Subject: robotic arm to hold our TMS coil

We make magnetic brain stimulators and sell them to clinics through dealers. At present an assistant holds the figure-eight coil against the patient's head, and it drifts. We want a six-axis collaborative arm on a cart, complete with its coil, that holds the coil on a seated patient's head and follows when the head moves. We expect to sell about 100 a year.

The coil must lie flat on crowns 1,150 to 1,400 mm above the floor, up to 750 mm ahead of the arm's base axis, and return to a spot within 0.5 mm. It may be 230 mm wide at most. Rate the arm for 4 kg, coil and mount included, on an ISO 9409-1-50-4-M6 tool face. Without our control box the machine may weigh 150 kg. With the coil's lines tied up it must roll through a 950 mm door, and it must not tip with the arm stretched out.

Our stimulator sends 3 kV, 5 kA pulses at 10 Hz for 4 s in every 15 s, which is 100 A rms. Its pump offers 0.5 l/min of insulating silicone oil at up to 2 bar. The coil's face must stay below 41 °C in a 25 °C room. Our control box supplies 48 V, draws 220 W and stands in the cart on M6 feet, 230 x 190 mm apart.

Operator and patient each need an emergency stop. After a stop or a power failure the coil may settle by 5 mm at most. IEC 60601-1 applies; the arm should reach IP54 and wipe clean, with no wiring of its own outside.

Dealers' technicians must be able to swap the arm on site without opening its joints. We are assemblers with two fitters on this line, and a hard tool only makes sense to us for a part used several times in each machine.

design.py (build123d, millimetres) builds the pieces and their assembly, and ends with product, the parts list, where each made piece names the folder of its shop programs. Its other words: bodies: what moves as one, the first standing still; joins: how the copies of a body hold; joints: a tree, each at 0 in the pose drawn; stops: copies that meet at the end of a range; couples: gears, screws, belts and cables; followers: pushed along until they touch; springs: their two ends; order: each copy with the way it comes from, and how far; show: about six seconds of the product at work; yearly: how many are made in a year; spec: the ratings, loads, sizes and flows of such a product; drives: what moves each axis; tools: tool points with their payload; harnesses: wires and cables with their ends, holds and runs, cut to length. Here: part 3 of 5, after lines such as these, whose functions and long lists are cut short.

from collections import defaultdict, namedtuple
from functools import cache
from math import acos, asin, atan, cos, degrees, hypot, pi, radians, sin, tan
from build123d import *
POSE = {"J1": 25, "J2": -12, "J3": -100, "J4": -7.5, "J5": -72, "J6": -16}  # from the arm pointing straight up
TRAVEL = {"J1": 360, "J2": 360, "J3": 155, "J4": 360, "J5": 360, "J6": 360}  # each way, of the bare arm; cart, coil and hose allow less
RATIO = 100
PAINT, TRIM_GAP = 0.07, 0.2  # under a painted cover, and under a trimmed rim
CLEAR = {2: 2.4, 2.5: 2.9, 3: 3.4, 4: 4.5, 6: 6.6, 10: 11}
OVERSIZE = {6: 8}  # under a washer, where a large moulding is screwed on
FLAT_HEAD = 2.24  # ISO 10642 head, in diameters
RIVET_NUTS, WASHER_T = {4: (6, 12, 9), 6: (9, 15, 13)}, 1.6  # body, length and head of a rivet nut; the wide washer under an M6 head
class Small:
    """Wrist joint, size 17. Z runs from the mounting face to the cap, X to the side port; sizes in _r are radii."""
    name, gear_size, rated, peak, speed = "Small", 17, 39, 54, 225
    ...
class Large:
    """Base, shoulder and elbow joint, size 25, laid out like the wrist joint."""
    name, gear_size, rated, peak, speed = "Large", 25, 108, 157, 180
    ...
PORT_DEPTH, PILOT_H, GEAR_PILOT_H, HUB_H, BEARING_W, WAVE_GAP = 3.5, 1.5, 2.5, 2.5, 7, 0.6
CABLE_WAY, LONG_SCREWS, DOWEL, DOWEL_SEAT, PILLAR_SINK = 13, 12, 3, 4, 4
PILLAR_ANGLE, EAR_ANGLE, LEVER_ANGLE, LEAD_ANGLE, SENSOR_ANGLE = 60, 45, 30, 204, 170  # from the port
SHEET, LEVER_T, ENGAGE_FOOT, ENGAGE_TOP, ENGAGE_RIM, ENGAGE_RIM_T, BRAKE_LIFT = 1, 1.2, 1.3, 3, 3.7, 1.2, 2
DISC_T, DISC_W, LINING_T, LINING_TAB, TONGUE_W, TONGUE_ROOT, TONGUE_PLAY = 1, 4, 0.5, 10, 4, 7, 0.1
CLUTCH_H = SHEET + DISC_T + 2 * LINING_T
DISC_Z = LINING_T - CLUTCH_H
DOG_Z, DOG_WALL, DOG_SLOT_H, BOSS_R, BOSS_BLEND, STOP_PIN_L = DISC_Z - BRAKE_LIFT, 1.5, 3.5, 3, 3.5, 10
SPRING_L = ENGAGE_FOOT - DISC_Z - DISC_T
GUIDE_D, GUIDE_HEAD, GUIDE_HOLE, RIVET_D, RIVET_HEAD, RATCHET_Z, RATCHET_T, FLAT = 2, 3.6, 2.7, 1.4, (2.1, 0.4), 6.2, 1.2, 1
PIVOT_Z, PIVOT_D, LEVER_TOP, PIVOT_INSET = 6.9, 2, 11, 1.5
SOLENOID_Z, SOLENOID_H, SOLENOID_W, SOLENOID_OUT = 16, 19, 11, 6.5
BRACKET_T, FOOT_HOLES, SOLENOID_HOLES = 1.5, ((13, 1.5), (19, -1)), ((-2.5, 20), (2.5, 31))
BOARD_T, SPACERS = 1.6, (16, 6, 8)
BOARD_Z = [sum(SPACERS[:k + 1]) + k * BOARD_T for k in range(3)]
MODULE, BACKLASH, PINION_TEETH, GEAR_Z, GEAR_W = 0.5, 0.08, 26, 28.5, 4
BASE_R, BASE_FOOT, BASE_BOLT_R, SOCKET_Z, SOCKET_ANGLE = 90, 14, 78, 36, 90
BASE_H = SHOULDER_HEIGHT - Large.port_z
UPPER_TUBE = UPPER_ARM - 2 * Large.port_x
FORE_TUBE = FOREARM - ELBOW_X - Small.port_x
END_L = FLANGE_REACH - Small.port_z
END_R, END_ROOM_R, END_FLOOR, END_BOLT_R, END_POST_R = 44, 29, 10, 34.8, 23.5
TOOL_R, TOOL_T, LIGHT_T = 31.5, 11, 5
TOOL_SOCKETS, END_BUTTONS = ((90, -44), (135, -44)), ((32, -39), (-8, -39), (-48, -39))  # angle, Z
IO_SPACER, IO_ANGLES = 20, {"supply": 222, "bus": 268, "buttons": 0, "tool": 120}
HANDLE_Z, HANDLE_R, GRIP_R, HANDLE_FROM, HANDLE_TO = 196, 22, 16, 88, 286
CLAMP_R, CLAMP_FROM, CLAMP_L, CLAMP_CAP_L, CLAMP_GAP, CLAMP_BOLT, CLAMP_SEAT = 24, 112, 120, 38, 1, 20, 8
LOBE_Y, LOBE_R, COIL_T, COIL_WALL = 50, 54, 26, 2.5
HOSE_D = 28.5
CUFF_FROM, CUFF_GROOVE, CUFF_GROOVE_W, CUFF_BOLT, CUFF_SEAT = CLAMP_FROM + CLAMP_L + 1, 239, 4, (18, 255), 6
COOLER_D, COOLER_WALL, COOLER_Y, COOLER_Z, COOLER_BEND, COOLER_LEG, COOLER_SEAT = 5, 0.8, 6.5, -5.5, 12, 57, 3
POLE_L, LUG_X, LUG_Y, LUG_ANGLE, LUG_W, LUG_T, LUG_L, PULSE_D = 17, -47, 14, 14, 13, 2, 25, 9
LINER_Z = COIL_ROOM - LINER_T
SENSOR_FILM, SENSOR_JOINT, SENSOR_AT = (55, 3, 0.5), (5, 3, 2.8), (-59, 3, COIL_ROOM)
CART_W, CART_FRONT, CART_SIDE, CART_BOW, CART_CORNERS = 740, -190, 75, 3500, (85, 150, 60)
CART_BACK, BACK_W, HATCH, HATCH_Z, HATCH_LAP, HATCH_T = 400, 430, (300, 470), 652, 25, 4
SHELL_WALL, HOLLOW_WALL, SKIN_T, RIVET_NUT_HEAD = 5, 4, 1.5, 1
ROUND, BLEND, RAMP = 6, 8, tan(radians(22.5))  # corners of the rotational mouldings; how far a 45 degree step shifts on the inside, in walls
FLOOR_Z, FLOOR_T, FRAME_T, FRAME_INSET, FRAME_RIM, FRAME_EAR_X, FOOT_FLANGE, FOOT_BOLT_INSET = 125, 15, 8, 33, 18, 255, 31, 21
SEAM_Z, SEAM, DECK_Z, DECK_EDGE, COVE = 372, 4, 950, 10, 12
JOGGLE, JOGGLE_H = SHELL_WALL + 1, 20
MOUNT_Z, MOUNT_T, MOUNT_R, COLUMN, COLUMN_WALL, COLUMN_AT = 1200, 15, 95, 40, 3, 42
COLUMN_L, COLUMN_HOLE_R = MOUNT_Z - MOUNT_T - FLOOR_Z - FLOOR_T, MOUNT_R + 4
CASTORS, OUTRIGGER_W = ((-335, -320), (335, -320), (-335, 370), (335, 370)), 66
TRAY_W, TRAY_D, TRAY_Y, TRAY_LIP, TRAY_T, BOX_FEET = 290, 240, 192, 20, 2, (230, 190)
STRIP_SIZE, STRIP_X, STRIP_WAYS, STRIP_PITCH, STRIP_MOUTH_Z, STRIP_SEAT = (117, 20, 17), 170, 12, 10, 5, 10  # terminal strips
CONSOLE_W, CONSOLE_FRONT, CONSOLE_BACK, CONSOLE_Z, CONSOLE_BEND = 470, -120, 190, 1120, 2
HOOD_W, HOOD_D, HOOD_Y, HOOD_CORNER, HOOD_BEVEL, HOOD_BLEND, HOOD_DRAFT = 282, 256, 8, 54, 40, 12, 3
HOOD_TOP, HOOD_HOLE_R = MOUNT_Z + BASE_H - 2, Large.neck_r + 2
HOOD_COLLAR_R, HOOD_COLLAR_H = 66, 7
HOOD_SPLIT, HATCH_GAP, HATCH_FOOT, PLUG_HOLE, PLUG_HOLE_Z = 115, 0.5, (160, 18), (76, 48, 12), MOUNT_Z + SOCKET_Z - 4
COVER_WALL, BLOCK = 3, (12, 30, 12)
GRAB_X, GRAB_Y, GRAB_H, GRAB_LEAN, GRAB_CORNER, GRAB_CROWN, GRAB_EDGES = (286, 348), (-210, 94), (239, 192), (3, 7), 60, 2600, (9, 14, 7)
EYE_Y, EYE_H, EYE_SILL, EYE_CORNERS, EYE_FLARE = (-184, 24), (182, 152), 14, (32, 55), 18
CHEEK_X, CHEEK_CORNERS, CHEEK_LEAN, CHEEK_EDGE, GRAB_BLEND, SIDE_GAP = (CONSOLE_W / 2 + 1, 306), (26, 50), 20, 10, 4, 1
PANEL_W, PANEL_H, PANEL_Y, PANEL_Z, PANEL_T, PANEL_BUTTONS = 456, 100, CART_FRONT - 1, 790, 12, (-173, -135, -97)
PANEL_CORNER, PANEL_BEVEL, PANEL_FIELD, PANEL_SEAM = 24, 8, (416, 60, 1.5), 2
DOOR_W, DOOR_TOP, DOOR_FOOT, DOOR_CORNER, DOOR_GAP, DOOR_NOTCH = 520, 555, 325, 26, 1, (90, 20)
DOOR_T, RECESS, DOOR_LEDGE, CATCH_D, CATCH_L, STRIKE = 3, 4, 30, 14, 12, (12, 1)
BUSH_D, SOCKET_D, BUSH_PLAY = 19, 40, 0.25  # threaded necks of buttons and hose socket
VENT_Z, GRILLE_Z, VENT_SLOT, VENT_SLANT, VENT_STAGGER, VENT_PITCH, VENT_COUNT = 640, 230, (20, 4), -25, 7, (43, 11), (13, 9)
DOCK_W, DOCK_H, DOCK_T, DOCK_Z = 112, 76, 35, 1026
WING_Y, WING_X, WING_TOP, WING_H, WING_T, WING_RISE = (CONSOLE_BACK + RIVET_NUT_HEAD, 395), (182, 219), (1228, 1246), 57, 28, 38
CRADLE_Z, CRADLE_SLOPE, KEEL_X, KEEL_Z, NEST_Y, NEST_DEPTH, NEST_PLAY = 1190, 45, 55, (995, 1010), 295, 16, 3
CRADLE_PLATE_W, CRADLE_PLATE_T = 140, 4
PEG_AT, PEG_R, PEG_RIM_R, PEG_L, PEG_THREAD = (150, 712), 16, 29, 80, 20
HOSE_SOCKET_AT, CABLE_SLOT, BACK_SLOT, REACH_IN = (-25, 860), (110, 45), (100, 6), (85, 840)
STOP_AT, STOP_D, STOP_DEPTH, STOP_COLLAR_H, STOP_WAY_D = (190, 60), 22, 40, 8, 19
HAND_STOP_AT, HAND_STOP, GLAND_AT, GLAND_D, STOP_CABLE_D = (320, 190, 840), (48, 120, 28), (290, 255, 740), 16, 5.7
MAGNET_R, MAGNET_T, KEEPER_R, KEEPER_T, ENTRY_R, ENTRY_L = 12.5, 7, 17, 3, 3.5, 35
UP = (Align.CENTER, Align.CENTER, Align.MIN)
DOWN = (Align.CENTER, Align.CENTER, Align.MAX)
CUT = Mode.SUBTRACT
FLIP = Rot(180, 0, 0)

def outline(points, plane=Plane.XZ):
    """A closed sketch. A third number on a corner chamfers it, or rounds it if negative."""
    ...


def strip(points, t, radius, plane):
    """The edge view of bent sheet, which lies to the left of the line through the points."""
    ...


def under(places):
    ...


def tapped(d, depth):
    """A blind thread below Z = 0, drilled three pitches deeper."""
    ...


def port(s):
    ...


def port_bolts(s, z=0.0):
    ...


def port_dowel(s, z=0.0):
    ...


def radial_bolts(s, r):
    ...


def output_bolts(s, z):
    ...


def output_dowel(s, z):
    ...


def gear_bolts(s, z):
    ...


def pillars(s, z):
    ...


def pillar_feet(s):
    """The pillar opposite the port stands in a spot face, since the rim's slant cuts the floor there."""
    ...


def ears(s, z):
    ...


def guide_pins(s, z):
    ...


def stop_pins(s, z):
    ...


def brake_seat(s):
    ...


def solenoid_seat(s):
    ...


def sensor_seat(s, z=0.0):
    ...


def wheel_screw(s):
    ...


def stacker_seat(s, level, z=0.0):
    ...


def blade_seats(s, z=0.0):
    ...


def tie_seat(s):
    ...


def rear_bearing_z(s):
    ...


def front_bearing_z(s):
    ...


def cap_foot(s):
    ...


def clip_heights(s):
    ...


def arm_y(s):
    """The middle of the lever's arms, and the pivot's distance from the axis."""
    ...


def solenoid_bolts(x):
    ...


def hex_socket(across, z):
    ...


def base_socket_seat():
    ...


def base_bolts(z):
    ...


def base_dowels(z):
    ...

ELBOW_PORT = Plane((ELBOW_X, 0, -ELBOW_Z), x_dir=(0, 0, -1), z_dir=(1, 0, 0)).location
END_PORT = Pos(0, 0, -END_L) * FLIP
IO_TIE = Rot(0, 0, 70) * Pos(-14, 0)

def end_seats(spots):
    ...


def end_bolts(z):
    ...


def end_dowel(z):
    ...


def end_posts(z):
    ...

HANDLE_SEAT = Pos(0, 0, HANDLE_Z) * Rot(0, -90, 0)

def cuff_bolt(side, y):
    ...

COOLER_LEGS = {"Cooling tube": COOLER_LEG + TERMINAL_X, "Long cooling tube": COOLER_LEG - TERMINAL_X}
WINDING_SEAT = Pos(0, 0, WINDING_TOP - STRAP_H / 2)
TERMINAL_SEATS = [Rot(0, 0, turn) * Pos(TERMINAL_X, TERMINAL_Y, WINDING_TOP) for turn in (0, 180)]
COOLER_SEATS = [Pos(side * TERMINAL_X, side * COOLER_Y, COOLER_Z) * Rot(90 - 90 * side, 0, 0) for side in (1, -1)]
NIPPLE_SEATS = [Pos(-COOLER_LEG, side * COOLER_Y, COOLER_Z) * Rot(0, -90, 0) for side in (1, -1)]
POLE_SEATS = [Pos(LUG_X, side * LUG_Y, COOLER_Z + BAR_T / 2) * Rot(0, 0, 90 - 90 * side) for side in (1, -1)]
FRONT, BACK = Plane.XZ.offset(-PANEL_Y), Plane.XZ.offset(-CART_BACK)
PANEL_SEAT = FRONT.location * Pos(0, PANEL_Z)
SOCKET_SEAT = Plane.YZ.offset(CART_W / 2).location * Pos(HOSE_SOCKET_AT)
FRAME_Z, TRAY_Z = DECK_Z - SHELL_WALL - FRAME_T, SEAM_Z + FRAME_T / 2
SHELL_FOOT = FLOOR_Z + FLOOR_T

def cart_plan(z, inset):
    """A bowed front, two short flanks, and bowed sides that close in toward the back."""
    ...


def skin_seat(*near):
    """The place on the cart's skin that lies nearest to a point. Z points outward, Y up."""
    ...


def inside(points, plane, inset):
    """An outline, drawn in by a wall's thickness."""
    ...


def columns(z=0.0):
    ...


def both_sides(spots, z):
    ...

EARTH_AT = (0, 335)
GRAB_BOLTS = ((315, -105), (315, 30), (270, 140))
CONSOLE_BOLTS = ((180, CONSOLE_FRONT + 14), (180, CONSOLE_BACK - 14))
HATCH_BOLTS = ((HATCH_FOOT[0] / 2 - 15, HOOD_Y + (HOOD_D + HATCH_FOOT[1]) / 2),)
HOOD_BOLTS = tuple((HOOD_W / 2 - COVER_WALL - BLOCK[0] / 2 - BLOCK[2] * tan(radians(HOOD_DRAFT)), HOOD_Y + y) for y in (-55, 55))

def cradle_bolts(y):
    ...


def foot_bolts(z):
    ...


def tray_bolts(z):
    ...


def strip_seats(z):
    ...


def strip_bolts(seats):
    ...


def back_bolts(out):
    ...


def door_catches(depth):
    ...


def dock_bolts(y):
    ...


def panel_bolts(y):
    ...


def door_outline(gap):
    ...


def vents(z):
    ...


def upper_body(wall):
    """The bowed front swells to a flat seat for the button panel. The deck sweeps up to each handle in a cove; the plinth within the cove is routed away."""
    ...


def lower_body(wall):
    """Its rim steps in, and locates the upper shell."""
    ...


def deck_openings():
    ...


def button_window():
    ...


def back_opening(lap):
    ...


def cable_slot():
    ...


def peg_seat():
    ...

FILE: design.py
def upper_shell_holes():
    """The places on the outside, for each diameter."""
    return ((under(panel_bolts(PANEL_Y)) + [skin_seat(*HAND_STOP_AT)], CLEAR[4]), (both_sides(CONSOLE_BOLTS, DECK_Z) + [peg_seat()], CLEAR[6]),
            (back_bolts(0), RIVET_NUTS[4][0]), (door_catches(RECESS), CATCH_D), ([skin_seat(*GLAND_AT)], GLAND_D + 2 * BUSH_PLAY),
            ([SOCKET_SEAT], SOCKET_D + 2 * BUSH_PLAY))


def make_upper_shell():
    with BuildPart() as p:
        add(upper_body(0))
        add(upper_body(SHELL_WALL), mode=CUT)
        split(bisect_by=Plane.XY.offset(SEAM_Z + SEAM / 2))
        extrude(deck_openings(), amount=3 * COVE, mode=CUT)
        for opening in (door_outline(DOOR_LEDGE), button_window(), vents(VENT_Z)):
            extrude(opening, amount=CART_FRONT, mode=CUT)
        extrude(back_opening(0), amount=SHELL_WALL, mode=CUT)
        for places, d in upper_shell_holes():
            with Locations(places):
                Cylinder(d / 2, 3 * SHELL_WALL, mode=CUT)
    return p.part


def make_lower_shell():
    with BuildPart() as p:
        add(lower_body(0))
        add(lower_body(SHELL_WALL), mode=CUT)
        split(bisect_by=Plane.XY.offset(SEAM_Z + JOGGLE_H), keep=Keep.BOTTOM)
        with Locations((0, CART_FRONT, SEAM_Z)):  # the rim gives way to the door
            Box(DOOR_W + DOOR_LEDGE, 2 * FOOT_FLANGE, JOGGLE_H, align=UP, mode=CUT)
        extrude(cart_plan(SHELL_FOOT, FOOT_FLANGE), amount=SHELL_WALL, mode=CUT)
        extrude(cable_slot(), amount=SHELL_WALL, mode=CUT)
        extrude(vents(GRILLE_Z), amount=CART_FRONT, mode=CUT)
        with Locations(foot_bolts(SHELL_FOOT + SHELL_WALL)):
            Hole(OVERSIZE[6] / 2, SHELL_WALL)
    return p.part


def make_door():
    """It lies in the recess on four magnetic catches, and is pulled off by its notch."""
    with BuildPart() as p:
        extrude(door_outline(DOOR_GAP), amount=CART_FRONT)
        extrude(cart_plan(SEAM_Z + SEAM / 2, RECESS - DOOR_T), amount=DOOR_TOP, mode=Mode.INTERSECT)
        extrude(cart_plan(0, RECESS), amount=DECK_Z, mode=CUT)
        extrude(door_notch(), amount=CART_FRONT, mode=CUT)
    return p.part


def door_notch():
    with BuildSketch(FRONT) as sketch:
        with Locations((0, SEAM_Z + SEAM / 2)):
            RectangleRounded(DOOR_NOTCH[0], 2 * DOOR_NOTCH[1], 10)
    return sketch.sketch


def make_door_catch():  # without the ribs that hold it in its hole
    with BuildPart() as p:
        Cylinder(CATCH_D / 2, CATCH_L, align=DOWN)
        chamfer(p.edges().sort_by(Axis.Z)[0], 1)
    return p.part


def make_door_strike():  # it enters the catch's hole, and so carries the door
    with BuildPart() as p:
        Cylinder(STRIKE[0] / 2, STRIKE[1], align=DOWN)
    return p.part


def panel_nut(d, across):
    with BuildPart() as p:
        extrude(hex_socket(across, 0), amount=-4)
        Hole(d / 2)
    return p.part


def back_vents():
    return [BACK.location * Pos(0, HATCH_Z + HATCH[1] / 4) * place for place in GridLocations(120, 16, 2, 8).local_locations]


def make_back_panel():
    with BuildPart() as p:
        extrude(back_opening(HATCH_LAP), amount=-HATCH_T)
        fillet(p.faces().sort_by(Axis.Y)[-1].edges(), HATCH_T - 1)
        with BuildSketch(*back_vents()):
            SlotOverall(*BACK_SLOT)
        extrude(amount=-HATCH_T, mode=CUT)
        with Locations(back_bolts(HATCH_T)):
            Hole(CLEAR[4] / 2)
    return p.part


def make_console_cover():
    edge = [(CONSOLE_BACK - 23, DECK_Z), (CONSOLE_BACK, DECK_Z), (CONSOLE_BACK, CONSOLE_Z), (CONSOLE_FRONT, CONSOLE_Z),
            (CONSOLE_FRONT, DECK_Z), (CONSOLE_FRONT + 23, DECK_Z)]
    with BuildPart() as p:
        extrude(strip(edge, SKIN_T, CONSOLE_BEND, Plane.YZ), amount=CONSOLE_W / 2, both=True)
        with Locations((0, 0, CONSOLE_Z)):
            Hole(COLUMN_HOLE_R, SKIN_T)
        with Locations((*STOP_AT, CONSOLE_Z)):  # IEC 60947-5-1, 22.5
            Hole(STOP_D / 2 + BUSH_PLAY, SKIN_T)
        with Locations(both_sides(HOOD_BOLTS, CONSOLE_Z), dock_bolts(CONSOLE_FRONT)):
            Hole(CLEAR[4] / 2, SKIN_T)
        with Locations(cradle_bolts(CONSOLE_BACK)):
            Hole(CLEAR[6] / 2, SKIN_T)
        with Locations(both_sides(CONSOLE_BOLTS, DECK_Z + SKIN_T), both_sides(HATCH_BOLTS, CONSOLE_Z)):
            Hole(2.7, SKIN_T)
    return p.part


def make_console_end():
    with BuildPart() as p:
        with BuildSketch(Plane.YZ):
            with Locations(((CONSOLE_FRONT + CONSOLE_BACK) / 2, (DECK_Z + CONSOLE_Z) / 2)):
                RectangleRounded(CONSOLE_BACK - CONSOLE_FRONT - 2 * SKIN_T, CONSOLE_Z - DECK_Z - 2 * SKIN_T, CONSOLE_BEND + 1)
        extrude(amount=SKIN_T / 2, both=True)
    return p.part


def make_clinch_nut():
    with BuildPart() as p:
        revolve(outline([(2, -0.9), (2.7, -0.9), (2.7, 0), (3.95, 0), (3.95, 2), (2, 2)]), Axis.Z)
    return p.part


def make_screw_block():  # glued into a cover
    with BuildPart() as p:
        Box(*BLOCK, align=UP)
        Hole(2.5)
    return p.part


def arch(ys, heights, foot, corner, *foot_corner):
    """The side view of a handle or its eye: two legs that lean together, and a top that falls toward the back."""
    front, back = (lambda z, y=y, lean=side * lean: (y + z * tan(radians(lean)), z) for y, lean, side in zip(ys, GRAB_LEAN, (1, -1)))
    return [(*front(foot), *foot_corner), (*back(foot), *foot_corner), (*back(heights[1]), -corner), (*front(heights[0]), -corner)]


@cache
def handle_body(wall):
    """The right handle: a crowned loop with a flared eye, blended into the cheek that flanks the console. Z = 0 is the deck."""
    (near, far), high = GRAB_X, CONSOLE_Z - DECK_Z
    above = lambda edges: [edge for edge in edges if edge.center().Z > wall + 1]
    with BuildPart() as p:
        extrude(inside(arch(GRAB_Y, GRAB_H, -40, GRAB_CORNER), Plane.YZ.offset(near + wall), wall), amount=CHEEK_X[1] - CHEEK_X[0])
        with Locations(Pos(far - GRAB_CROWN, 0, -15) * Rot(90, 0, 180)):
            Cylinder(GRAB_CROWN - wall, CART_W, mode=Mode.INTERSECT)
        eye = arch(EYE_Y, EYE_H, EYE_SILL, EYE_CORNERS[1], -EYE_CORNERS[0])
        extrude(inside(eye, Plane.YZ.offset(far), -wall / cos(radians(EYE_FLARE))), amount=near - far, taper=EYE_FLARE, mode=CUT)
        sides = lambda: p.faces().filter_by(lambda face: face.inner_wires()).sort_by(Axis.X)
        fillet(above(sides()[1].outer_wire().edges()), GRAB_EDGES[1] - wall)
        fillet(above(sides()[1].inner_wires()[0].edges() + sides()[0].edges()), GRAB_EDGES[0] - wall)
        with BuildPart() as cheek:
            back = lambda z: (CONSOLE_BACK - z * tan(radians(CHEEK_LEAN)), z)
            corners = [(CONSOLE_FRONT, -60), back(-60), (*back(high), -CHEEK_CORNERS[1]), (CONSOLE_FRONT, high, -CHEEK_CORNERS[0])]
            extrude(inside(corners, Plane.YZ.offset(CHEEK_X[0] + wall), wall), amount=CHEEK_X[1] - CHEEK_X[0] - 2 * wall)
            fillet(above(cheek.faces().filter_by(Axis.X).edges()), CHEEK_EDGE - wall)
        joint = Compound(p.edges(Select.NEW))
        split(bisect_by=Plane.XY.offset(wall))
        fillet([edge for edge in above(p.edges()) if joint.distance_to(edge @ 0.5) < 0.01], GRAB_BLEND + wall)
        fillet(p.faces().sort_by(Axis.Z)[0].edges(), GRAB_EDGES[2] - wall)
    return p.part


def grab_holes(side, z):
    return under([Pos(side * x, y, z) for x, y in GRAB_BOLTS])


def make_grab_handle():
    with BuildPart() as p:
        add(handle_body(0))
        with Locations(grab_holes(1, 0)):
            Hole(RIVET_NUTS[6][0] / 2, HOLLOW_WALL + 1)
        add(handle_body(HOLLOW_WALL), mode=CUT)
    return p.part


def make_left_grab_handle():
    with BuildPart() as p:
        add(make_grab_handle())
        mirror(about=Plane.YZ, mode=Mode.REPLACE)
    return p.part


def hood_body(wall):
    with BuildPart() as p:
        with BuildSketch(Plane.XY.offset(CONSOLE_Z)):
            with Locations((0, HOOD_Y)):
                RectangleRounded(HOOD_W - 2 * wall, HOOD_D - 2 * wall, HOOD_CORNER - wall)
        extrude(amount=HOOD_TOP - wall - CONSOLE_Z, taper=HOOD_DRAFT)
        chamfer(p.edges().group_by(Axis.Z)[-1], HOOD_BEVEL - 0.56 * wall)
        fillet([e for e in p.edges().filter_by(Plane.XY) if e.center().Z > CONSOLE_Z + 1], HOOD_BLEND - wall)
        r, foot = HOOD_COLLAR_R - 0.75 * wall, HOOD_TOP - wall
        revolve(outline([(0, foot), (r + 2, foot), (r, foot + HOOD_COLLAR_H, wall - 4), (0, foot + HOOD_COLLAR_H)]), Axis.Z)
    return p.part


@cache
def hood_skin():
    with BuildPart() as p:
        add(hood_body(0))
        add(hood_body(COVER_WALL), mode=CUT)
        with Locations((0, 0, MOUNT_Z)):
            Hole(HOOD_HOLE_R)
    return p.part


def hatch_plan(gap, start):
    """The hood's back, with a tongue that reaches forward to the base."""
    half = [(HOOD_HOLE_R - gap, start), (HOOD_HOLE_R - gap, HOOD_SPLIT + gap), (HOOD_W, HOOD_SPLIT + gap), (HOOD_W, HOOD_D)]
    return outline(half + [(-x, y) for x, y in half[::-1]], Plane.XY.offset(CONSOLE_Z))

def make_pedestal_hood():
    with BuildPart() as p:
        add(hood_skin())
        extrude(hatch_plan(0, 0), amount=HOOD_D, mode=CUT)  # open at the back, it slides off forward under the arm
    return p.part


def make_hood_hatch():
    width, depth = HATCH_FOOT
    with BuildPart() as p:
        add(hood_skin())
        extrude(hatch_plan(HATCH_GAP, 20), amount=HOOD_D, mode=Mode.INTERSECT)
        with BuildSketch(Plane.XZ):  # the arm's cable is plugged in from outside
            with Locations((0, PLUG_HOLE_Z)):
                RectangleRounded(*PLUG_HOLE)
        extrude(amount=-HOOD_D, mode=CUT)
        with Locations((0, HOOD_Y + (HOOD_D + depth) / 2 - 1, CONSOLE_Z)):
            Box(width, depth, COVER_WALL, align=UP)
        with Locations(both_sides(HATCH_BOLTS, CONSOLE_Z + COVER_WALL)):
            Hole(CLEAR[4] / 2)
    return p.part


def cradle_section(end):
    """The right half at the front (0) or the back (1), from the keel round the wing to the floor; the third number is the radius, negative in a hollow."""
    x, top = WING_X[end], WING_TOP[end]
    return [(KEEL_X, KEEL_Z[end], 22), (KEEL_X, top - WING_H - (x - KEEL_X) * tan(radians(WING_RISE)), -45), (x, top - WING_H, 20), (x, top, 10),
            (x - WING_T, top, 14), (x - WING_T - (top - CRADLE_Z) / tan(radians(CRADLE_SLOPE)), CRADLE_Z, -16)]


def nest_plan(wall):
    """The coil's outline, with a way out at the back for its neck."""
    play = NEST_PLAY + wall
    with BuildSketch(Plane.XY.offset(CRADLE_Z - NEST_DEPTH - wall)) as sketch:
        with Locations((0, NEST_Y)):
            SlotCenterToCenter(2 * LOBE_Y, 2 * (LOBE_R + play))
        neck = [(LOBE_Y + 30, NEST_Y + 30), (HANDLE_R + 4, NEST_Y + HANDLE_FROM - 14), (HANDLE_R + 4, CART_BACK + 20)]
        add(inside(neck + [(-x, y) for x, y in neck[::-1]], Plane.XY, -play))
        fillet(sketch.vertices().filter_by(lambda v: abs(v.X) < LOBE_Y + 20 and NEST_Y < v.Y < CART_BACK), 20 - wall)
    return sketch.sketch


@cache
def cradle_body(wall):
    """Two wings on a keel behind the pedestal. Between them lies a nest, in which the arm parks the coil when the cart is moved."""
    halves = [cradle_section(end) for end in (0, 1)]
    with BuildPart() as p:
        loft([inside([(x, z) for x, z, _ in half] + [(-x, z) for x, z, _ in half[::-1]], Plane.XZ.offset(-y), wall) for half, y in zip(halves, WING_Y)], ruled=True)
        for (x0, z0, radius), (x1, z1, _) in zip(*halves):
            middles = [(side * (x0 + x1) / 2, sum(WING_Y) / 2, (z0 + z1) / 2) for side in (-1, 1)]
            fillet([p.edges().sort_by_distance(middle)[0] for middle in middles], abs(radius - wall))
        if wall:
            split(bisect_by=Plane.XZ.offset(-WING_Y[0] - wall), keep=Keep.BOTTOM)
            split(bisect_by=Plane.XZ.offset(wall - WING_Y[1]))
        extrude(nest_plan(wall), amount=NEST_DEPTH + 1, mode=CUT)
        for z, radius in ((CRADLE_Z - NEST_DEPTH - wall, ROUND + wall), (CRADLE_Z - wall, ROUND + 2 - wall)):
            level = p.edges().filter_by(Plane.XY).filter_by_position(Axis.Z, z - 0.1, z + 0.1)
            fillet(level.filter_by(lambda e: abs(e.center().X) < LOBE_Y + LOBE_R + 10 and WING_Y[0] + 10 < e.center().Y < WING_Y[1] - wall - 0.1), radius)
        ends = p.faces().filter_by(Axis.Y).sort_by(Axis.Y)
        fillet(ends[0].edges() + ends[-1].edges(), ROUND - wall)
    return p.part


def make_coil_cradle():
    with BuildPart() as p:
        add(cradle_body(0))
        with Locations(cradle_bolts(WING_Y[0])):
            Hole(RIVET_NUTS[6][0] / 2, HOLLOW_WALL + 1)
        add(cradle_body(HOLLOW_WALL), mode=CUT)
    return p.part


def make_cradle_plate():  # leads the cradle's moment into the console's folds
    with BuildPart() as p:
        with BuildSketch(Plane.XZ):
            with Locations((0, (DECK_Z + CONSOLE_Z) / 2)):
                RectangleRounded(CRADLE_PLATE_W, CONSOLE_Z - DECK_Z - 9, 5)
        extrude(amount=CRADLE_PLATE_T)
        with Locations(cradle_bolts(0)):
            Hole(CLEAR[6] / 2)
    return p.part


def make_hose_peg():  # the hose lies over it, clear of the buttons, and lifts off when the arm takes up the slack
    with BuildPart() as p:
        revolve(outline([(0, 0), (PEG_R, 0, 0.5), (PEG_R, PEG_L - 25, -14), (PEG_RIM_R, PEG_L - 14, -2), (PEG_RIM_R, PEG_L, -3), (0, PEG_L)]), Axis.Z)
        with Locations(FLIP):
            add(tapped(6, PEG_THREAD), mode=CUT)
    return p.part


def make_coil_dock():
    with BuildPart() as p:
        with BuildSketch():
            RectangleRounded(DOCK_W, DOCK_H, 8)
        extrude(amount=DOCK_T)
        fillet(p.edges().group_by(Axis.Z)[-1], 4)
        with BuildSketch():
            RectangleRounded(DOCK_W - 30, DOCK_H - 6, 5)
        extrude(amount=DOCK_T - 9, mode=CUT)
        with BuildSketch(Plane.XY.offset(DOCK_T)):
            with Locations((0, 13)):
                RectangleRounded(60, 30, 6)
        extrude(amount=-6, taper=35, mode=CUT)
        with GridLocations(DOCK_W - 16, 1, 2, 1):
            Cylinder(2.5, 10, align=UP, mode=CUT)
    return p.part


def make_button_panel():
    with BuildPart() as p:
        with BuildSketch():
            RectangleRounded(PANEL_W, PANEL_H, PANEL_CORNER)
        extrude(amount=PANEL_T)
        chamfer(p.edges().group_by(Axis.Z)[-1], PANEL_BEVEL)
        with BuildSketch(Plane.XY.offset(PANEL_T)):
            RectangleRounded(*PANEL_FIELD[:2], 6)
        extrude(amount=-PANEL_FIELD[2], mode=CUT)
        with BuildSketch(Plane.XY.offset(PANEL_T - PANEL_FIELD[2])):
            RectangleRounded(*PANEL_FIELD[:2], 6)
            offset(amount=-PANEL_SEAM, mode=CUT)
        extrude(amount=-PANEL_SEAM, mode=CUT)
        with Locations([(x, 0) for x in PANEL_BUTTONS]):
            Hole(BUSH_D / 2 + BUSH_PLAY)
        with Locations([(place.position.X, 0) for place in panel_bolts(0)]):
            Cylinder(2.5, 8, align=UP, mode=CUT)
    return p.part


def make_panel_button():  # body and key as one piece
    with BuildPart() as p:
        revolve(outline([(0, -30), (BUSH_D / 2, -30), (BUSH_D / 2, 0), (12, 0), (12, 2, 0.8), (8, 2), (8, 3, 0.5), (0, 3)]), Axis.Z)
    return p.part


def make_stop_switch():
    with BuildPart() as p:
        revolve(outline([(0, -STOP_DEPTH), (STOP_D / 2, -STOP_DEPTH, 1), (STOP_D / 2, 0), (30, 0), (30, 1.5), (16, 1.5), (15, STOP_COLLAR_H),
                         (0, STOP_COLLAR_H)]), Axis.Z)
    return p.part


def make_stop_knob():
    with BuildPart() as p:  # drawn released, without its stroke
        revolve(outline([(0, 0), (11, 0), (11, 9), (20, 11), (20, 20, -5), (8, 23), (0, 23)]), Axis.Z)
    return p.part


def make_hand_stop():  # the patient holds it; between sessions its magnet keeps it on the cart
    with BuildPart() as p:
        with BuildSketch():
            RectangleRounded(*HAND_STOP[:2], 16)
        extrude(amount=HAND_STOP[2])
        fillet(p.edges().group_by(Axis.Z)[-1], 6)
        Cylinder(MAGNET_R, MAGNET_T, align=UP, mode=CUT)
        with Locations(Pos(0, -HAND_STOP[1] / 2, HAND_STOP[2] / 2) * Rot(90, 0, 0)):  # the cable's way to the terminals, without its grip
            Hole(ENTRY_R, ENTRY_L)
    return p.part


def make_stop_magnet():
    with BuildPart() as p:
        Cylinder(MAGNET_R, MAGNET_T, align=UP)
    return p.part


def make_magnet_keeper():
    with BuildPart() as p:
        Cylinder(KEEPER_R, KEEPER_T, align=DOWN)
        CounterSinkHole(CLEAR[4] / 2, FLAT_HEAD * 2 + TRIM_GAP, counter_sink_angle=90)
    return p.part


def make_cable_gland():
    with BuildPart() as p:
        revolve(outline([(0, -12), (GLAND_D / 2, -12), (GLAND_D / 2, 0), (9, 0), (9, 20, -4), (0, 20)]), Axis.Z)
        extrude(hex_socket(20, 0), amount=4)
        Hole(STOP_CABLE_D / 2)
    return p.part


def make_hose_socket():
    with BuildPart() as p:  # the panel's socket with the hose's plug in it, as one piece
        revolve(outline([(0, -25), (SOCKET_D / 2, -25), (SOCKET_D / 2, 0), (24, 0), (24, 14, 2), (18, 14), (17, 40), (HOSE_D / 2, 40, 1),
                         (HOSE_D / 2, -10), (0, -10)]), Axis.Z)
    return p.part


# ==== The chain of frames, from the cart to the tool. A port's Z points out of its face.

def far_port(near, length):
    return near * Pos(0, 0, length) * FLIP


BASE = Pos(0, 0, MOUNT_Z)
BASE_PORT = BASE * Pos(0, 0, BASE_H)
J1 = BASE_PORT * Rot(0, 0, 180 + POSE["J1"])
J2 = J1 * port(Large) * Rot(0, 0, POSE["J2"])
J3 = far_port(J2 * port(Large), UPPER_TUBE) * port(Large).inverse()
ELBOW = J3 * Rot(0, 0, 180 + POSE["J3"])
J4 = far_port(ELBOW * ELBOW_PORT, FORE_TUBE) * port(Small).inverse()
J5 = J4 * Rot(0, 0, POSE["J4"]) * port(Small).inverse()
J6 = J5 * Rot(0, 0, POSE["J5"]) * port(Small).inverse()
TOOL = J6 * Rot(0, 0, 180 + POSE["J6"]) * END_PORT.inverse()
COIL = TOOL * Pos(0, 0, HANDLE_Z)


# ==== Where each copy stands, what it moves with, and the order in which it is fitted

PLACES, BODIES = defaultdict(list), defaultdict(list, cart=[])
JOINS, JOINTS, COUPLES, FOLLOWERS, STOPS, SPRINGS, DRIVES = [], [], [], [], [], [], []
X, Y, Z, BELOW = (1, 0, 0), (0, 1, 0), (0, 0, 1), (0, 0, -1)


def point(frame, *at):
    return [round(v, 4) for v in (frame * Pos(*at)).position]


def way(frame, direction):
    return [round(v, 7) for v in (frame * Pos(direction)).position - frame.position]


def one(piece, body, place):
    PLACES[piece].append(place)
    BODIES[body].append(f"{piece}-{len(PLACES[piece])}")
    return BODIES[body][-1]


def many(piece, body, frame, places):
    return [one(piece, body, frame * place) for place in places]


def place_of(copy):
    piece, _, number = copy.rpartition("-")
    return PLACES[piece][int(number) - 1]


def join(copies, other, how):
    JOINS.extend([copy, other, how] for copy in ([copies] if isinstance(copies, str) else copies))


def put(copies, frame=None, direction=Z, travel=150):
    step = {"put": [copies] if isinstance(copies, str) else copies}
    return step if frame is None else {**step, "from": way(frame, direction), "travel": travel}


def driven(copies, travel=40, direction=Z):
    """Steps that bring screws and pins in along their own axes, parallel ones together. The arm's metal joints take threadlocker."""
    sets = defaultdict(list)
    for copy in copies:
        sets[tuple(round(v, 4) for v in way(place_of(copy), direction))].append(copy)
    return [put(names, place_of(names[0]), direction, travel) for names in sets.values()]


def group(name, steps, frame, direction=Z, travel=150):
    return [{"group": name, "steps": steps}, put("@" + name, frame, direction, travel)]


def coupling(s, frame, body, kind, cover):
    """Steps that screw a ring to a port, and those that then fix the spigot in it and hide the screws."""
    pin = one("Dowel 3x8", body, frame * port_dowel(s, -DOWEL_SEAT))
    collar = one(f"{s.name} {kind} ring", body, frame)
    axial = many(f"Cap screw M{s.screw}x{s.port_screw}", body, frame, port_bolts(s, s.ring_h - s.screw - 0.5))
    across = many(f"Countersunk screw M{s.screw}x{s.radial_screw}", body, frame, radial_bolts(s, s.head_r))
    band = one(f"{s.name} {cover} band", body, frame)
    join(band, collar, "press")  # it holds by its stretch
    rolled = {"put": [band], "in_place": "wound"}  # it waits on the port's neck and is rolled over the screws
    return [put(pin, frame, Z, 20), put(collar, frame, Z, 30), *driven(axial)], [*driven(across, 25), rolled], pin


def fit_drive(axis, s, frame, out_frame, house, out, shell):
    """Motor, strain wave gear and output flange, fitted from the output side."""
    n, spin = s.name + " ", axis + " rotor"
    c = {piece: one(n + piece, body, place) for body, place, pieces in (
        (house, frame, ("stator", "flexspline", "bearing plate", "gap ring")),
        (out, out_frame, ("circular spline", "output flange", "central tube", "cable bush")),
        (spin, frame * Rot(0, 0, LEVER_ANGLE), ("wave generator", "motor sleeve", "rotor"))) for piece in pieces}
    rear, front = ([one(n + "bearing inner ring", spin, frame * Pos(0, 0, z)), one(n + "bearing outer ring", body, frame * Pos(0, 0, z))]
                   for z, body in ((rear_bearing_z(s), house), (front_bearing_z(s), out)))
    washer = one(n + "wave washer", out, frame * Pos(0, 0, front_bearing_z(s) - WAVE_GAP))
    flange_seal = one(n + "flange O-ring", out, frame * Pos(0, 0, s.flange_h - 0.4))
    plate_seal = one(n + "plate O-ring", house, frame * Pos(0, 0, s.plate_z + 0.4))
    long_screws = many(f"Cap screw M{s.screw}x{s.long_screw}", house, frame, gear_bolts(s, s.gear_z))
    short_screws = many(f"Cap screw M{s.screw}x{s.output_screw}", out, out_frame, output_bolts(s, s.screw + 0.5))
    pin = one("Dowel 3x8", out, out_frame * output_dowel(s, s.flange_h - DOWEL_SEAT))
    join(c["stator"], shell, "glue")
    join(c["rotor"], c["motor sleeve"], "glue")
    join([c["motor sleeve"], rear[0], front[0]], c["wave generator"], "press")
    join(rear[1], c["bearing plate"], "press")
    join([c["central tube"], pin], c["output flange"], "press")
    join(c["cable bush"], c["central tube"], "glue")
    join(c["gap ring"], shell, "press")
    unit = [put([c["flexspline"], c["circular spline"], c["wave generator"]]), put(rear, frame), put(front, frame, BELOW), put(plate_seal, frame),
            put(c["bearing plate"], frame), *group(spin, [put(c["motor sleeve"]), put(c["rotor"], frame, BELOW)], frame)]
    output = [put(c["output flange"]), put(c["central tube"], frame), put(c["cable bush"], frame, BELOW), put([washer, flange_seal, pin], frame)]
    return c, [put(c["stator"], frame, BELOW), *group(axis + " gear unit", unit, frame, BELOW), *driven(long_screws, 60),
               *group(axis + " output", output, frame, BELOW), *driven(short_screws), put(c["gap ring"], frame, BELOW)]


def fit_brake(axis, s, frame, house):
    """The pin brake and its solenoid, fitted from the rear."""
    n, seat, stand = s.name + " ", frame * brake_seat(s), frame * solenoid_seat(s)
    slipping, lifting, rocking, pushing, spin = (f"{axis} {part}" for part in ("brake disc", "brake plate", "brake lever", "brake plunger", "rotor"))
    disc = one(n + "friction disc", slipping, seat * Pos(0, 0, DISC_Z))
    linings = many(n + "clutch lining", house, seat, [Pos(0, 0, z) for z in (-CLUTCH_H, DISC_Z + DISC_T)])
    washer, preload = one(n + "resilient plate", house, seat), one(n + "preload plate", house, seat)
    plate, lever = one(n + "engaging plate", lifting, seat), one(n + "brake lever", rocking, seat)
    stops = many("Stop pin", lifting, seat, stop_pins(s, DOG_Z))
    guides, springs = many("Guide pin", slipping, seat, guide_pins(s, 0)), many("Brake spring", slipping, seat, guide_pins(s, DISC_Z + DISC_T))
    pivot = seat * Pos(-arm_y(s), 0, PIVOT_Z) * Rot(90, 0, 0)
    pin = one(n + "pivot pin", house, pivot)
    clips = many("E-clip", house, pivot, [turn * Pos(0, 0, arm_y(s) + LEVER_T / 2 + 0.25) for turn in (Pos(), FLIP)])
    screws = many("Button screw M3x6", house, seat, ears(s, SHEET))
    rings = many(n + "circlip", spin, frame, [Pos(0, 0, z) * Rot(0, 0, LEVER_ANGLE) for z in clip_heights(s)])
    wheel = one(n + "ratchet", spin, seat * Pos(0, 0, RATCHET_Z))
    solenoid, plunger, bracket = one("Solenoid", house, stand), one("Plunger", pushing, stand), one("Solenoid bracket", house, stand)
    side_screws = many("Cap screw M2x4", house, stand, solenoid_bolts(SOLENOID_W / 2 + BRACKET_T))
    foot_screws = many("Cap screw M2.5x6", house, stand, [Pos(*at, BRACKET_T) for at in FOOT_HOLES])
    join(stops, plate, "press")
    join(guides, disc, "stake")
    JOINTS.extend([  # the resilient plate squeezes the disc between its linings, where it slips only under shock
        {"name": slipping, "type": "hinge", "on": house, "moves": slipping, "at": point(seat, 0, 0, DISC_Z), "axis": way(frame, Z), "holds_by": [linings[1], disc]},
        {"name": pushing, "type": "slide", "on": house, "moves": pushing, "at": point(stand, 0, 0, SOLENOID_Z), "axis": way(frame, Z),
         "range": [0, BRAKE_LIFT], "holds_by": [plunger, solenoid]},  # held by the coil's pull, only while it is powered
        {"name": rocking, "type": "hinge", "on": house, "moves": rocking, "at": point(pivot, 0, 0, 0), "axis": way(pivot, Z),
         "range": [0, degrees(asin(BRAKE_LIFT / arm_y(s)))]},
        {"name": lifting, "type": "slide", "on": slipping, "moves": lifting, "at": point(seat, 0, 0, SHEET), "axis": way(frame, Z), "range": [0, BRAKE_LIFT]}])
    FOLLOWERS.extend([{"joint": rocking, "between": [lever, plunger], "toward": 1}, {"joint": lifting, "between": [plate, lever], "toward": 1}])
    STOPS.extend({"joint": pushing, "at": at, "between": [plunger, solenoid]} for at in (0, BRAKE_LIFT))
    SPRINGS.extend({"copy": c, "from": [slipping, point(place_of(c), 0, 0, 0)], "to": [lifting, point(place_of(c), 0, 0, SPRING_L)]} for c in springs)
    unit = [put(disc), put(linings[1], frame), put(washer, frame), put(preload, frame), put(springs, frame),
            *group(lifting, [put(plate), put(stops, frame)], frame), put(guides, frame), put(lever, frame), put(pin, pivot), put(clips, pivot, (-1, 0, 0), 20)]
    actuator = [put([solenoid, plunger]), put(bracket, stand, X), *driven(side_screws)]
    return solenoid, [put(linings[0], frame), *group(axis + " brake", unit, frame), *driven(screws, 80), put(rings[0], frame), put(wheel, frame),
                      put(rings[1], frame), *group(axis + " solenoid", actuator, frame), *driven(foot_screws, 80)]


def fit_electronics(axis, s, frame, house, out, c):
    """Both encoders and the three boards. The code wheel gives the rotor's absolute angle; the geared sensor only counts which turn it is in."""
    n, floor, reading = s.name + " ", frame * Pos(0, 0, s.floor_z), axis + " encoder"
    tops = [z + BOARD_T for z in BOARD_Z]
    wheel, grub = one(n + "code wheel", axis + " rotor", floor), one("Set screw M2x3", axis + " rotor", floor * wheel_screw(s))
    c["boards"] = boards = [one(f"{n}{kind} board", house, floor * Pos(0, 0, z)) for kind, z in zip(("encoder", "power", "control"), BOARD_Z)]
    tiers = [[one(f"Spacer M3x{SPACERS[0] + PILLAR_SINK * (k == 1)}", house, frame * foot) for k, foot in enumerate(pillar_feet(s))]]
    tiers += [many(f"Spacer M3x{length}", house, floor, pillars(s, z)) for length, z in zip((*SPACERS[1:], s.top_spacer), tops)]
    stackers = [one(f"{kind} stacker", house, floor * stacker_seat(s, k, tops[k])) for k, kind in enumerate(("Short", "Tall"))]
    c["blades"] = many("Blade terminal", house, floor, blade_seats(s, tops[1]))
    c["gear"] = one(n + "tube gear", out, floor * Pos(0, 0, GEAR_Z) * Rot(0, 0, SENSOR_ANGLE + 180 / s.teeth))
    c["pinion"] = one("Sensor pinion", reading, floor * sensor_seat(s, GEAR_Z + GEAR_W) * FLIP)
    sensor, shaft = one("Angle sensor", house, floor * sensor_seat(s, tops[2])), one("Sensor shaft", reading, floor * sensor_seat(s, tops[2]))
    c["guide"] = one(n + "cable guide", house, floor * Pos(0, 0, BOARD_Z[2]))
    c["post"], c["last"] = one("Tie post", house, floor * Pos(0, 0, BOARD_Z[2]) * tie_seat(s)), tiers[3][-1]
    join(stackers[0], boards[0], "solder")
    join([stackers[1], *c["blades"]], boards[1], "solder")
    join(sensor, boards[2], "solder")
    join([c["guide"], c["post"]], boards[2], "glue")
    join(c["gear"], c["central tube"], "press")
    join(c["pinion"], shaft, "glue")  # retaining compound: the sensor bears no pressing
    control = [put(boards[2]), put([sensor, shaft], frame), put([c["pinion"], c["post"]], frame, BELOW), put(c["guide"], frame)]
    return [put(wheel, frame), *driven([grub]), put(tiers[0], frame),
            *group(axis + " encoder board", [put(boards[0]), put(stackers[0], frame)], frame), put(tiers[1], frame),
            *group(axis + " power board", [put(boards[1]), put([stackers[1], *c["blades"]], frame)], frame), put(tiers[2], frame),
            put(c["gear"], frame), *group(axis + " control board", control, frame), put(tiers[3], frame)]


def joint_module(axis, s, frame, out_frame, before, after, housing_turns=False):
    """One whole joint. Gives its copies by name, with the steps that build it and those that close it once it is wired."""
    house, out, sense = (after, before, -1) if housing_turns else (before, after, 1)
    at, along = point(frame, 0, 0, (s.gear_z + s.plate_z) / 2), way(frame, Z)
    JOINTS.insert(len(DRIVES), {"name": axis, "type": "hinge", "on": before, "moves": after, "at": at, "axis": along,
                                "range": [-TRAVEL[axis] - POSE[axis], TRAVEL[axis] - POSE[axis]]})
    shell = one(s.name + " housing", house, frame)
    c, drive_steps = fit_drive(axis, s, frame, out_frame, house, out, shell)
    c["solenoid"], brake_steps = fit_brake(axis, s, frame, house)
    c["steps"] = [put(shell), *drive_steps, *brake_steps, *fit_electronics(axis, s, frame, house, out, c)]
    lid, band, gasket = (one(f"{s.name} {piece}", house, frame) for piece in ("cap", "cap band", "cap gasket"))
    join([lid, gasket], band, "glue")
    c["closing"] = [*group(axis + " cap", [put(lid), put(band, frame, BELOW), put(gasket, frame, BELOW)], frame, Z, 70),
                    *driven(many("Cap screw M3x6", house, frame, pillars(s, cap_foot(s) + 2)))]
    for name, centre in ((axis + " rotor", at), (axis + " encoder", point(place_of(c["pinion"]), 0, 0, 0))):
        JOINTS.append({"name": name, "type": "hinge", "on": house, "moves": name, "at": centre, "axis": along})
    # The flexspline stands and the rigid ring turns, so the 100:1 gear set gives 101:1.
    COUPLES.extend([{"follows": axis + " rotor", "drive": axis, "ratio": sense * (RATIO + 1), "unit": True,
                     "between": [c["wave generator"], c["flexspline" if housing_turns else "circular spline"]]},
                    {"follows": axis + " encoder", "drive": axis, "ratio": -sense * s.teeth / PINION_TEETH, "between": [c["pinion"], c["gear"]]}])
    DRIVES.append({"joint": axis, "by": [c["stator"], c["rotor"]], "rated": s.rated, "peak": s.peak, "speed": s.speed, "brake": True})
    return {**c, "axis": axis, "size": s, "frame": frame, "housing": shell}


# ==== The cart

HERE, AHEAD = Pos(), (0, -1, 0)
KEYS = {"Panel button-1": ("PAUSE", "red"), "Panel button-2": ("RUN", "blue"), "Power button-1": ("POWER", "green")}


def with_inserts(name, piece, places, size=4):
    """Steps that melt threaded inserts into a plastic piece."""
    inserts = many(f"Insert M{size}", "cart", HERE, places)
    join(inserts, piece, "press")  # knurled, and set with heat
    return {"group": name, "steps": [put(piece), *driven(inserts, 20)]}


def with_blocks(name, cover, places, side):
    """Steps that glue blocks, each with its insert, into a thin cover."""
    blocks = many("Screw block", "cart", HERE, places)
    join(blocks, cover, "glue")
    return {"group": name, "steps": [put(cover), *(step for block, place in zip(blocks, places) for step in (
        with_inserts(block.lower(), block, [place * FLIP]), put("@" + block.lower(), HERE, side, 60)))]}


def with_rivet_nuts(name, piece, places, size):
    """Steps that set blind rivet nuts in a hollow moulding."""
    nuts = many(f"Rivet nut M{size}", "cart", HERE, places)
    join(nuts, piece, "crimp")
    return {"group": name, "steps": [put(piece), *driven(nuts, 25)]}


def through_back(copies):
    """Steps that bring screws in at the back opening, past the columns, and up to their places."""
    spots = [place_of(copy).position for copy in copies]
    return [{"put": [copy], "path": [[0, 0, REACH_IN[1] - at.Z], [REACH_IN[0] * at.X / abs(at.X) - at.X, 0, 0], [0, CART_W, 0]]} for copy, at in zip(copies, spots)]


def on_washers(screw, places, bring=driven):
    return [*bring(many("Wide washer M6", "cart", HERE, places)), *bring(many(screw, "cart", HERE, [place * Pos(0, 0, WASHER_T) for place in places]))]


def cart_frame():
    floor, top = one("Floor plate", "cart", HERE), one("Mounting plate", "cart", BASE)
    posts = many("Column", "cart", HERE, columns(FLOOR_Z + FLOOR_T))
    plates = many("Frame plate", "cart", HERE, [Pos(0, 0, z) for z in (TRAY_Z - FRAME_T, FRAME_Z)])
    seats = many("Handle seat", "cart", HERE, [Pos(0, 0, FRAME_Z + FRAME_T), Pos(0, 0, DECK_Z - RIVET_NUT_HEAD) * Rot(0, 180, 0)])
    for plate in (floor, *plates, top):
        join(posts, plate, "weld")  # MAG fillets
    join(seats, plates[1], "weld")
    steps = [put(floor), put(posts, HERE), put(plates[0], HERE, Z, 900), put(plates[1], HERE, Z, 300), put([top, *seats], HERE),
             put(one("Control box tray", "cart", Pos(0, 0, TRAY_Z)), HERE, Y, 350), *driven(many("Button screw M4x8", "cart", HERE, tray_bolts(TRAY_Z + TRAY_T))),
             *driven(many("Terminal strip", "cart", HERE, strip_seats(TRAY_Z))),
             *driven(many("Cap screw M3x16", "cart", HERE, strip_bolts(strip_seats(TRAY_Z + STRIP_SEAT)))),
             *driven([one("Cap screw M4x8", "cart", Pos(*EARTH_AT, TRAY_Z + 0.8))])]  # on the earth lead's toothed ring
    for x, y in CASTORS:
        steps.append(put([one("Castor fork", "cart", Pos(x, y)), one("Castor wheel", "cart", Pos(x, y + 30, 50) * Rot(0, 90, 0))], HERE, BELOW, 40))
    return steps


def cart_shells():
    """The lower shell is screwed to the floor plate from inside. The upper one is fitted out on the bench, and hangs on the upper frame plate."""
    lower, upper, door = (one(piece, "cart", HERE) for piece in ("Lower shell", "Upper shell", "Door"))
    behind, panel = Pos(0, 0, -SHELL_WALL), one("Button panel", "cart", PANEL_SEAT)
    buttons = [one(key.rpartition("-")[0], "cart", PANEL_SEAT * Pos(x, 0, PANEL_T - PANEL_FIELD[2])) for key, x in zip(KEYS, PANEL_BUTTONS)]
    keys = with_inserts("button panel", panel, panel_bolts(PANEL_Y))
    keys["steps"] += [*driven(buttons), *driven(many("Panel nut", "cart", PANEL_SEAT, [Pos(x, 0) for x in PANEL_BUTTONS]), 40, BELOW)]
    catches, strikes = many("Door catch", "cart", HERE, door_catches(RECESS + STRIKE[1])), many("Door strike", "cart", HERE, door_catches(RECESS))
    join(catches, upper, "press")
    join(strikes, door, "glue")
    for strike, catch in zip(strikes, catches):
        join(strike, catch, "magnet")
    shell, keeper = with_rivet_nuts("upper shell", upper, back_bolts(0), 4), skin_seat(*HAND_STOP_AT)
    shell["steps"] += [*driven(catches), keys, put("@button panel", HERE, AHEAD, 50),
                       *driven(many("Button screw M4x12", "cart", HERE, panel_bolts(PANEL_Y + SHELL_WALL))),
                       *driven([one("Hose peg", "cart", peg_seat()), one("Magnet keeper", "cart", keeper * Pos(0, 0, KEEPER_T))]),
                       *on_washers("Cap screw M6x25", [peg_seat() * behind * FLIP])]
    for piece, nut, seat, proud in (("Hose socket", "Socket nut", SOCKET_SEAT, 0), ("Cable gland", "Gland nut", skin_seat(*GLAND_AT), 0),
                                    ("Countersunk screw M4x16", "Flange nut", keeper, KEEPER_T - TRIM_GAP)):
        shell["steps"] += [*driven([one(piece, "cart", seat * Pos(0, 0, proud))]), *driven([one(nut, "cart", seat * behind)], 40, BELOW)]
    return [put(lower, HERE, Z, 1200), *on_washers("Cap screw M6x16", foot_bolts(SHELL_FOOT + SHELL_WALL)), shell, put("@upper shell", HERE, Z, 950),
            *group("door", [put(door), *driven(strikes, 20, BELOW)], HERE, AHEAD, 30)]


def emergency_stop(kind, seat, knob_at, *more):
    return put([*(one(piece, "cart", seat) for piece in (kind, *more)), one(kind + " knob", "cart", seat * Pos(knob_at))], seat, Z, 60)


def cart_top():
    """The console is built on the bench and lowered over the mounting plate. It and the handles are screwed to the frame from below, through the open back."""
    cover, cradle = one("Console cover", "cart", HERE), one("Coil cradle", "cart", HERE)
    ends = many("Console end", "cart", HERE, both_sides((((CONSOLE_W - SKIN_T) / 2, 0),), 0))
    nuts = many("Clinch nut", "cart", HERE, both_sides(CONSOLE_BOLTS, DECK_Z + SKIN_T) + under(both_sides(HATCH_BOLTS, CONSOLE_Z - SKIN_T)))
    dock = one("Coil dock", "cart", Pos(0, CONSOLE_FRONT - PAINT, DOCK_Z) * Rot(90, 0, 0))
    join(nuts, cover, "press")
    join(ends, cover, "weld")
    join("Hand stop magnet-1", "Magnet keeper-1", "magnet")
    console = [put(cover), *driven(nuts, 20), put(ends[0], HERE, (-1, 0, 0)), put(ends[1], HERE, X),
               with_inserts("dock", dock, dock_bolts(CONSOLE_FRONT)), put("@dock", HERE, AHEAD),
               {"put": many("Button screw M4x8", "cart", HERE, dock_bolts(CONSOLE_FRONT + SKIN_T)), "path": [[0, 50, 0], [0, 0, -200]]},
               emergency_stop("Stop switch", Pos(*STOP_AT, CONSOLE_Z), (0, 0, STOP_COLLAR_H)),
               put(one("Stop nut", "cart", Pos(*STOP_AT, CONSOLE_Z - SKIN_T)), HERE, BELOW, 200),
               with_rivet_nuts("cradle", cradle, cradle_bolts(WING_Y[0]), 6), put("@cradle", HERE, Y),
               {"put": [one("Cradle plate", "cart", Pos(0, CONSOLE_BACK - SKIN_T))], "path": [[0, -40, 0], [0, 0, -200]]},
               *driven(many("Cap screw M6x20", "cart", HERE, cradle_bolts(CONSOLE_BACK - SKIN_T - CRADLE_PLATE_T)))]
    steps = [*group("console", console, HERE, Z, 400), *through_back(many("Cap screw M4x20", "cart", HERE, under(both_sides(CONSOLE_BOLTS, FRAME_Z))))]
    for side, piece in ((1, "Grab handle"), (-1, "Left grab handle")):
        steps += [with_rivet_nuts(piece.lower(), one(piece, "cart", Pos(0, 0, DECK_Z)), grab_holes(side, DECK_Z), 6), put("@" + piece.lower(), HERE, Z, 300),
                  *on_washers("Cap screw M6x30", grab_holes(side, FRAME_Z), through_back)]
    return [*steps, emergency_stop("Hand stop", place_of("Magnet keeper-1"), (0, HAND_STOP[1] / 4, HAND_STOP[2]), "Hand stop magnet")]


def cart_covers():
    """Hood, hatch and back panel close the cart once the arm stands on it."""
    hood, hatch = one("Pedestal hood", "cart", Pos(0, 0, TRIM_GAP)), one("Hood hatch", "cart", Pos(0, 0, PAINT))
    return [with_blocks("hood", hood, both_sides(HOOD_BOLTS, CONSOLE_Z), BELOW), put("@hood", HERE, AHEAD, 260),
            *through_back(many("Button screw M4x8", "cart", HERE, under(both_sides(HOOD_BOLTS, CONSOLE_Z - SKIN_T)))),
            {"put": [hatch], "path": [[0, 30, 0], [0, 0, 150], [0, CART_BACK, 0]]},
            *driven(many("Button screw M4x8", "cart", place_of(hatch), both_sides(HATCH_BOLTS, CONSOLE_Z + COVER_WALL))),
            put(one("Back panel", "cart", Pos(0, RIVET_NUT_HEAD)), HERE, Y), *driven(many("Button screw M4x16", "cart", HERE, back_bolts(RIVET_NUT_HEAD + HATCH_T)))]


def mount_arm(steps):
    """The arm comes from the bench whole, wired and calibrated."""
    pins = many("Dowel 6x20", "cart", BASE, base_dowels(-10))
    join(pins, "Mounting plate-1", "press")
    bolts = many("Cap screw M10x30", "cart", BASE, base_bolts(BASE_FOOT))
    return [put(pins, HERE), *group("arm", steps, HERE),
            *({"put": half, "path": [[0, 0, 35], [side * CART_W, 0, 0]]} for side, half in ((1, bolts[:2]), (-1, bolts[2:])))]


ORDER = [*cart_frame(), *cart_shells(), *cart_top()]

# ==== The arm, from the base outward

ARM = [put(one("Base", "cart", BASE)), *driven([one("Base socket", "cart", BASE * base_socket_seat())])]
MODULES = [joint_module("J1", Large, J1, BASE_PORT, "cart", "shoulder", True),
           joint_module("J2", Large, J2, J1 * port(Large), "shoulder", "upper arm", True),
           joint_module("J3", Large, J3, ELBOW, "upper arm", "forearm"),
           joint_module("J4", Small, J4, J5 * port(Small), "forearm", "wrist 1"),
           joint_module("J5", Small, J5, J6 * port(Small), "wrist 1", "wrist 2"),
           joint_module("J6", Small, J6, TOOL * END_PORT, "wrist 2", "hand")]


def plug_in(s, frame, body, host, name, steps, kind="coupling", cover="seal"):
    """The ring goes on the arm's last port, and the next link's spigot into it."""
    first, last, pin = coupling(s, frame, body, kind, cover)
    join(pin, host, "press")
    ARM.extend([*first, *(group(name, steps, frame, Z, 60) if steps else [put(name, frame, Z, 60)]), *last])


def push_on(s, frame, body, host, name, steps, kind="coupling", cover="seal"):
    """The ring goes on the next link's port, and both onto the arm's last spigot."""
    first, last, pin = coupling(s, frame, body, kind, cover)
    join(pin, host, "press")
    ARM.extend([*group(name, [*steps, *first], frame, BELOW, 60), *last])


plug_in(Large, BASE_PORT, "cart", "Base-1", "J1", MODULES[0]["steps"])
plug_in(Large, J1 * port(Large), "shoulder", MODULES[0]["housing"], "J2", MODULES[1]["steps"], cover="trim")
plug_in(Large, J2 * port(Large), "upper arm", MODULES[1]["housing"], one("Upper arm", "upper arm", J2 * port(Large)), None, "link")
push_on(Large, J3 * port(Large), "upper arm", MODULES[2]["housing"], "J3", MODULES[2]["steps"], "link")
push_on(Large, ELBOW, "forearm", one("Elbow", "forearm", ELBOW), "elbow", [put("Elbow-1")], cover="trim")
plug_in(Small, ELBOW * ELBOW_PORT, "forearm", "Elbow-1", one("Forearm", "forearm", ELBOW * ELBOW_PORT), None, "link")
push_on(Small, J4 * port(Small), "forearm", MODULES[3]["housing"], "J4", MODULES[3]["steps"], "link")
push_on(Small, J5 * port(Small), "wrist 1", MODULES[4]["housing"], "J5", MODULES[4]["steps"], cover="trim")
push_on(Small, J6 * port(Small), "wrist 2", MODULES[5]["housing"], "J6", MODULES[5]["steps"], cover="trim")

IO_Z = END_FLOOR - END_L + IO_SPACER
IO_SEAT = TOOL * Pos(0, 0, IO_Z)
push_on(Small, TOOL * END_PORT, "hand", one("End body", "hand", TOOL), "end module", [
    put("End body-1"), *driven(many("Tool socket", "hand", TOOL, end_seats(TOOL_SOCKETS)) + many("End button", "hand", TOOL, end_seats(END_BUTTONS))),
    *driven(many(f"Spacer M3x{IO_SPACER}", "hand", TOOL, end_posts(END_FLOOR - END_L))),
    *group("IO board", [put(one("IO board", "hand", IO_SEAT)), put(one("Tie post", "hand", IO_SEAT * IO_TIE), TOOL, BELOW)], TOOL),
    *driven(many("Cap screw M3x6", "hand", TOOL, end_posts(IO_Z + BOARD_T)))])
join("Tie post-7", "IO board-1", "glue")
ARM += [step for module in MODULES for step in module["closing"]]
FLANGE_PIN = one("Dowel 3x8", "hand", TOOL * end_dowel(-TOOL_T - DOWEL_SEAT))
ARM += [put([one("Light ring", "hand", TOOL), FLANGE_PIN], TOOL), put(one("Tool flange", "hand", TOOL), TOOL),
        *driven(many("Cap screw M3x12", "hand", TOOL, end_bolts(-9)))]
join(FLANGE_PIN, "End body-1", "press")
join("Light ring-1", "End body-1", "glue")  # clear silicone, which seals the windows
ORDER += [*mount_arm(ARM), *cart_covers()]


# ==== Bracket and coil

def coil_core():
    """The winding is brazed, leak-tested and varnished, and then pressed into its former. Cables and hoses go on cold, while it lies free on the bench."""
    conductor, former = one("Coil winding", "hand", COIL * WINDING_SEAT), one("Coil former", "hand", COIL)
    blocks, caps = (many(piece, "hand", COIL, TERMINAL_SEATS) for piece in ("Coil terminal", "Terminal cap"))
    nipples, clamps = (many(piece, "hand", COIL, NIPPLE_SEATS) for piece in ("Hose nipple", "Ear clamp"))
    tubes = [one(piece, "hand", COIL * seat) for piece, seat in zip(COOLER_LEGS, COOLER_SEATS)]
    poles = many("Pole block", "hand", COIL, POLE_SEATS)
    screws = many("Cap screw M5x10", "hand", COIL, [seat * Pos(0, 0, LUG_T) for seat in POLE_SEATS])
    for block, cap, tube, pole, nipple, clamp in zip(blocks, caps, tubes, poles, nipples, clamps):
        join([conductor, cap, tube], block, "solder")  # silver-brazed by torch
        join([pole, nipple], tube, "solder")
        join(clamp, nipple, "crimp")
    join(conductor, former, "glue")
    inserted = [{"put": [tube], "path": [way(place_of(tube), (0, -COOLER_SEAT - 0.5, 0)), way(COIL, (0, 0, -40))]} for tube in tubes]
    return former, [put(conductor), put(blocks, COIL, BELOW), put(caps, COIL), *inserted, put(poles, COIL, (-1, 0, 0), 40), *driven(nipples),
                    put(former, COIL), *driven(clamps), *driven(screws)]


def coil():
    shell, lid, potting = one("Coil shell", "hand", COIL), one("Coil lid", "hand", COIL * FLIP), one("Coil potting", "hand", COIL)
    liner, film = one("Coil liner", "hand", COIL * Pos(0, 0, LINER_Z)), one("Contact sensor", "hand", COIL * Pos(0, 0, COIL_T / 2))
    sensor, grip = one("Coil sensor", "hand", COIL * Pos(SENSOR_AT)), TOOL * HANDLE_SEAT
    handle, (former, core) = one("Coil handle", "hand", grip), coil_core()
    join([liner, film, potting, lid, handle], shell, "glue")
    join([sensor, former], liner, "glue")
    join(["Coil winding-1", former], potting, "glue")
    steps = [put(shell), put(film, COIL, X), *group("liner", [put(liner), put(sensor, COIL)], COIL, BELOW), *group("winding", core, COIL, BELOW),
             put(handle, grip), put(lid, COIL, BELOW), {"put": [potting], "in_place": "poured"}]
    halves = many("Hose cuff", "hand", grip, [Rot(0, 0, turn) for turn in (90, -90)])
    for half in halves:
        nut = one("Insert M3", "hand", place_of(half) * cuff_bolt(-1, CLAMP_GAP / 4))
        join(nut, half, "press")  # knurled, and set with heat
        steps += group(half.lower(), [put(half), *driven([nut], 20)], place_of(half), Y, 40)
    return steps + driven([one("Cap screw M3x12", "hand", place_of(half) * cuff_bolt(1, CUFF_SEAT)) for half in halves])
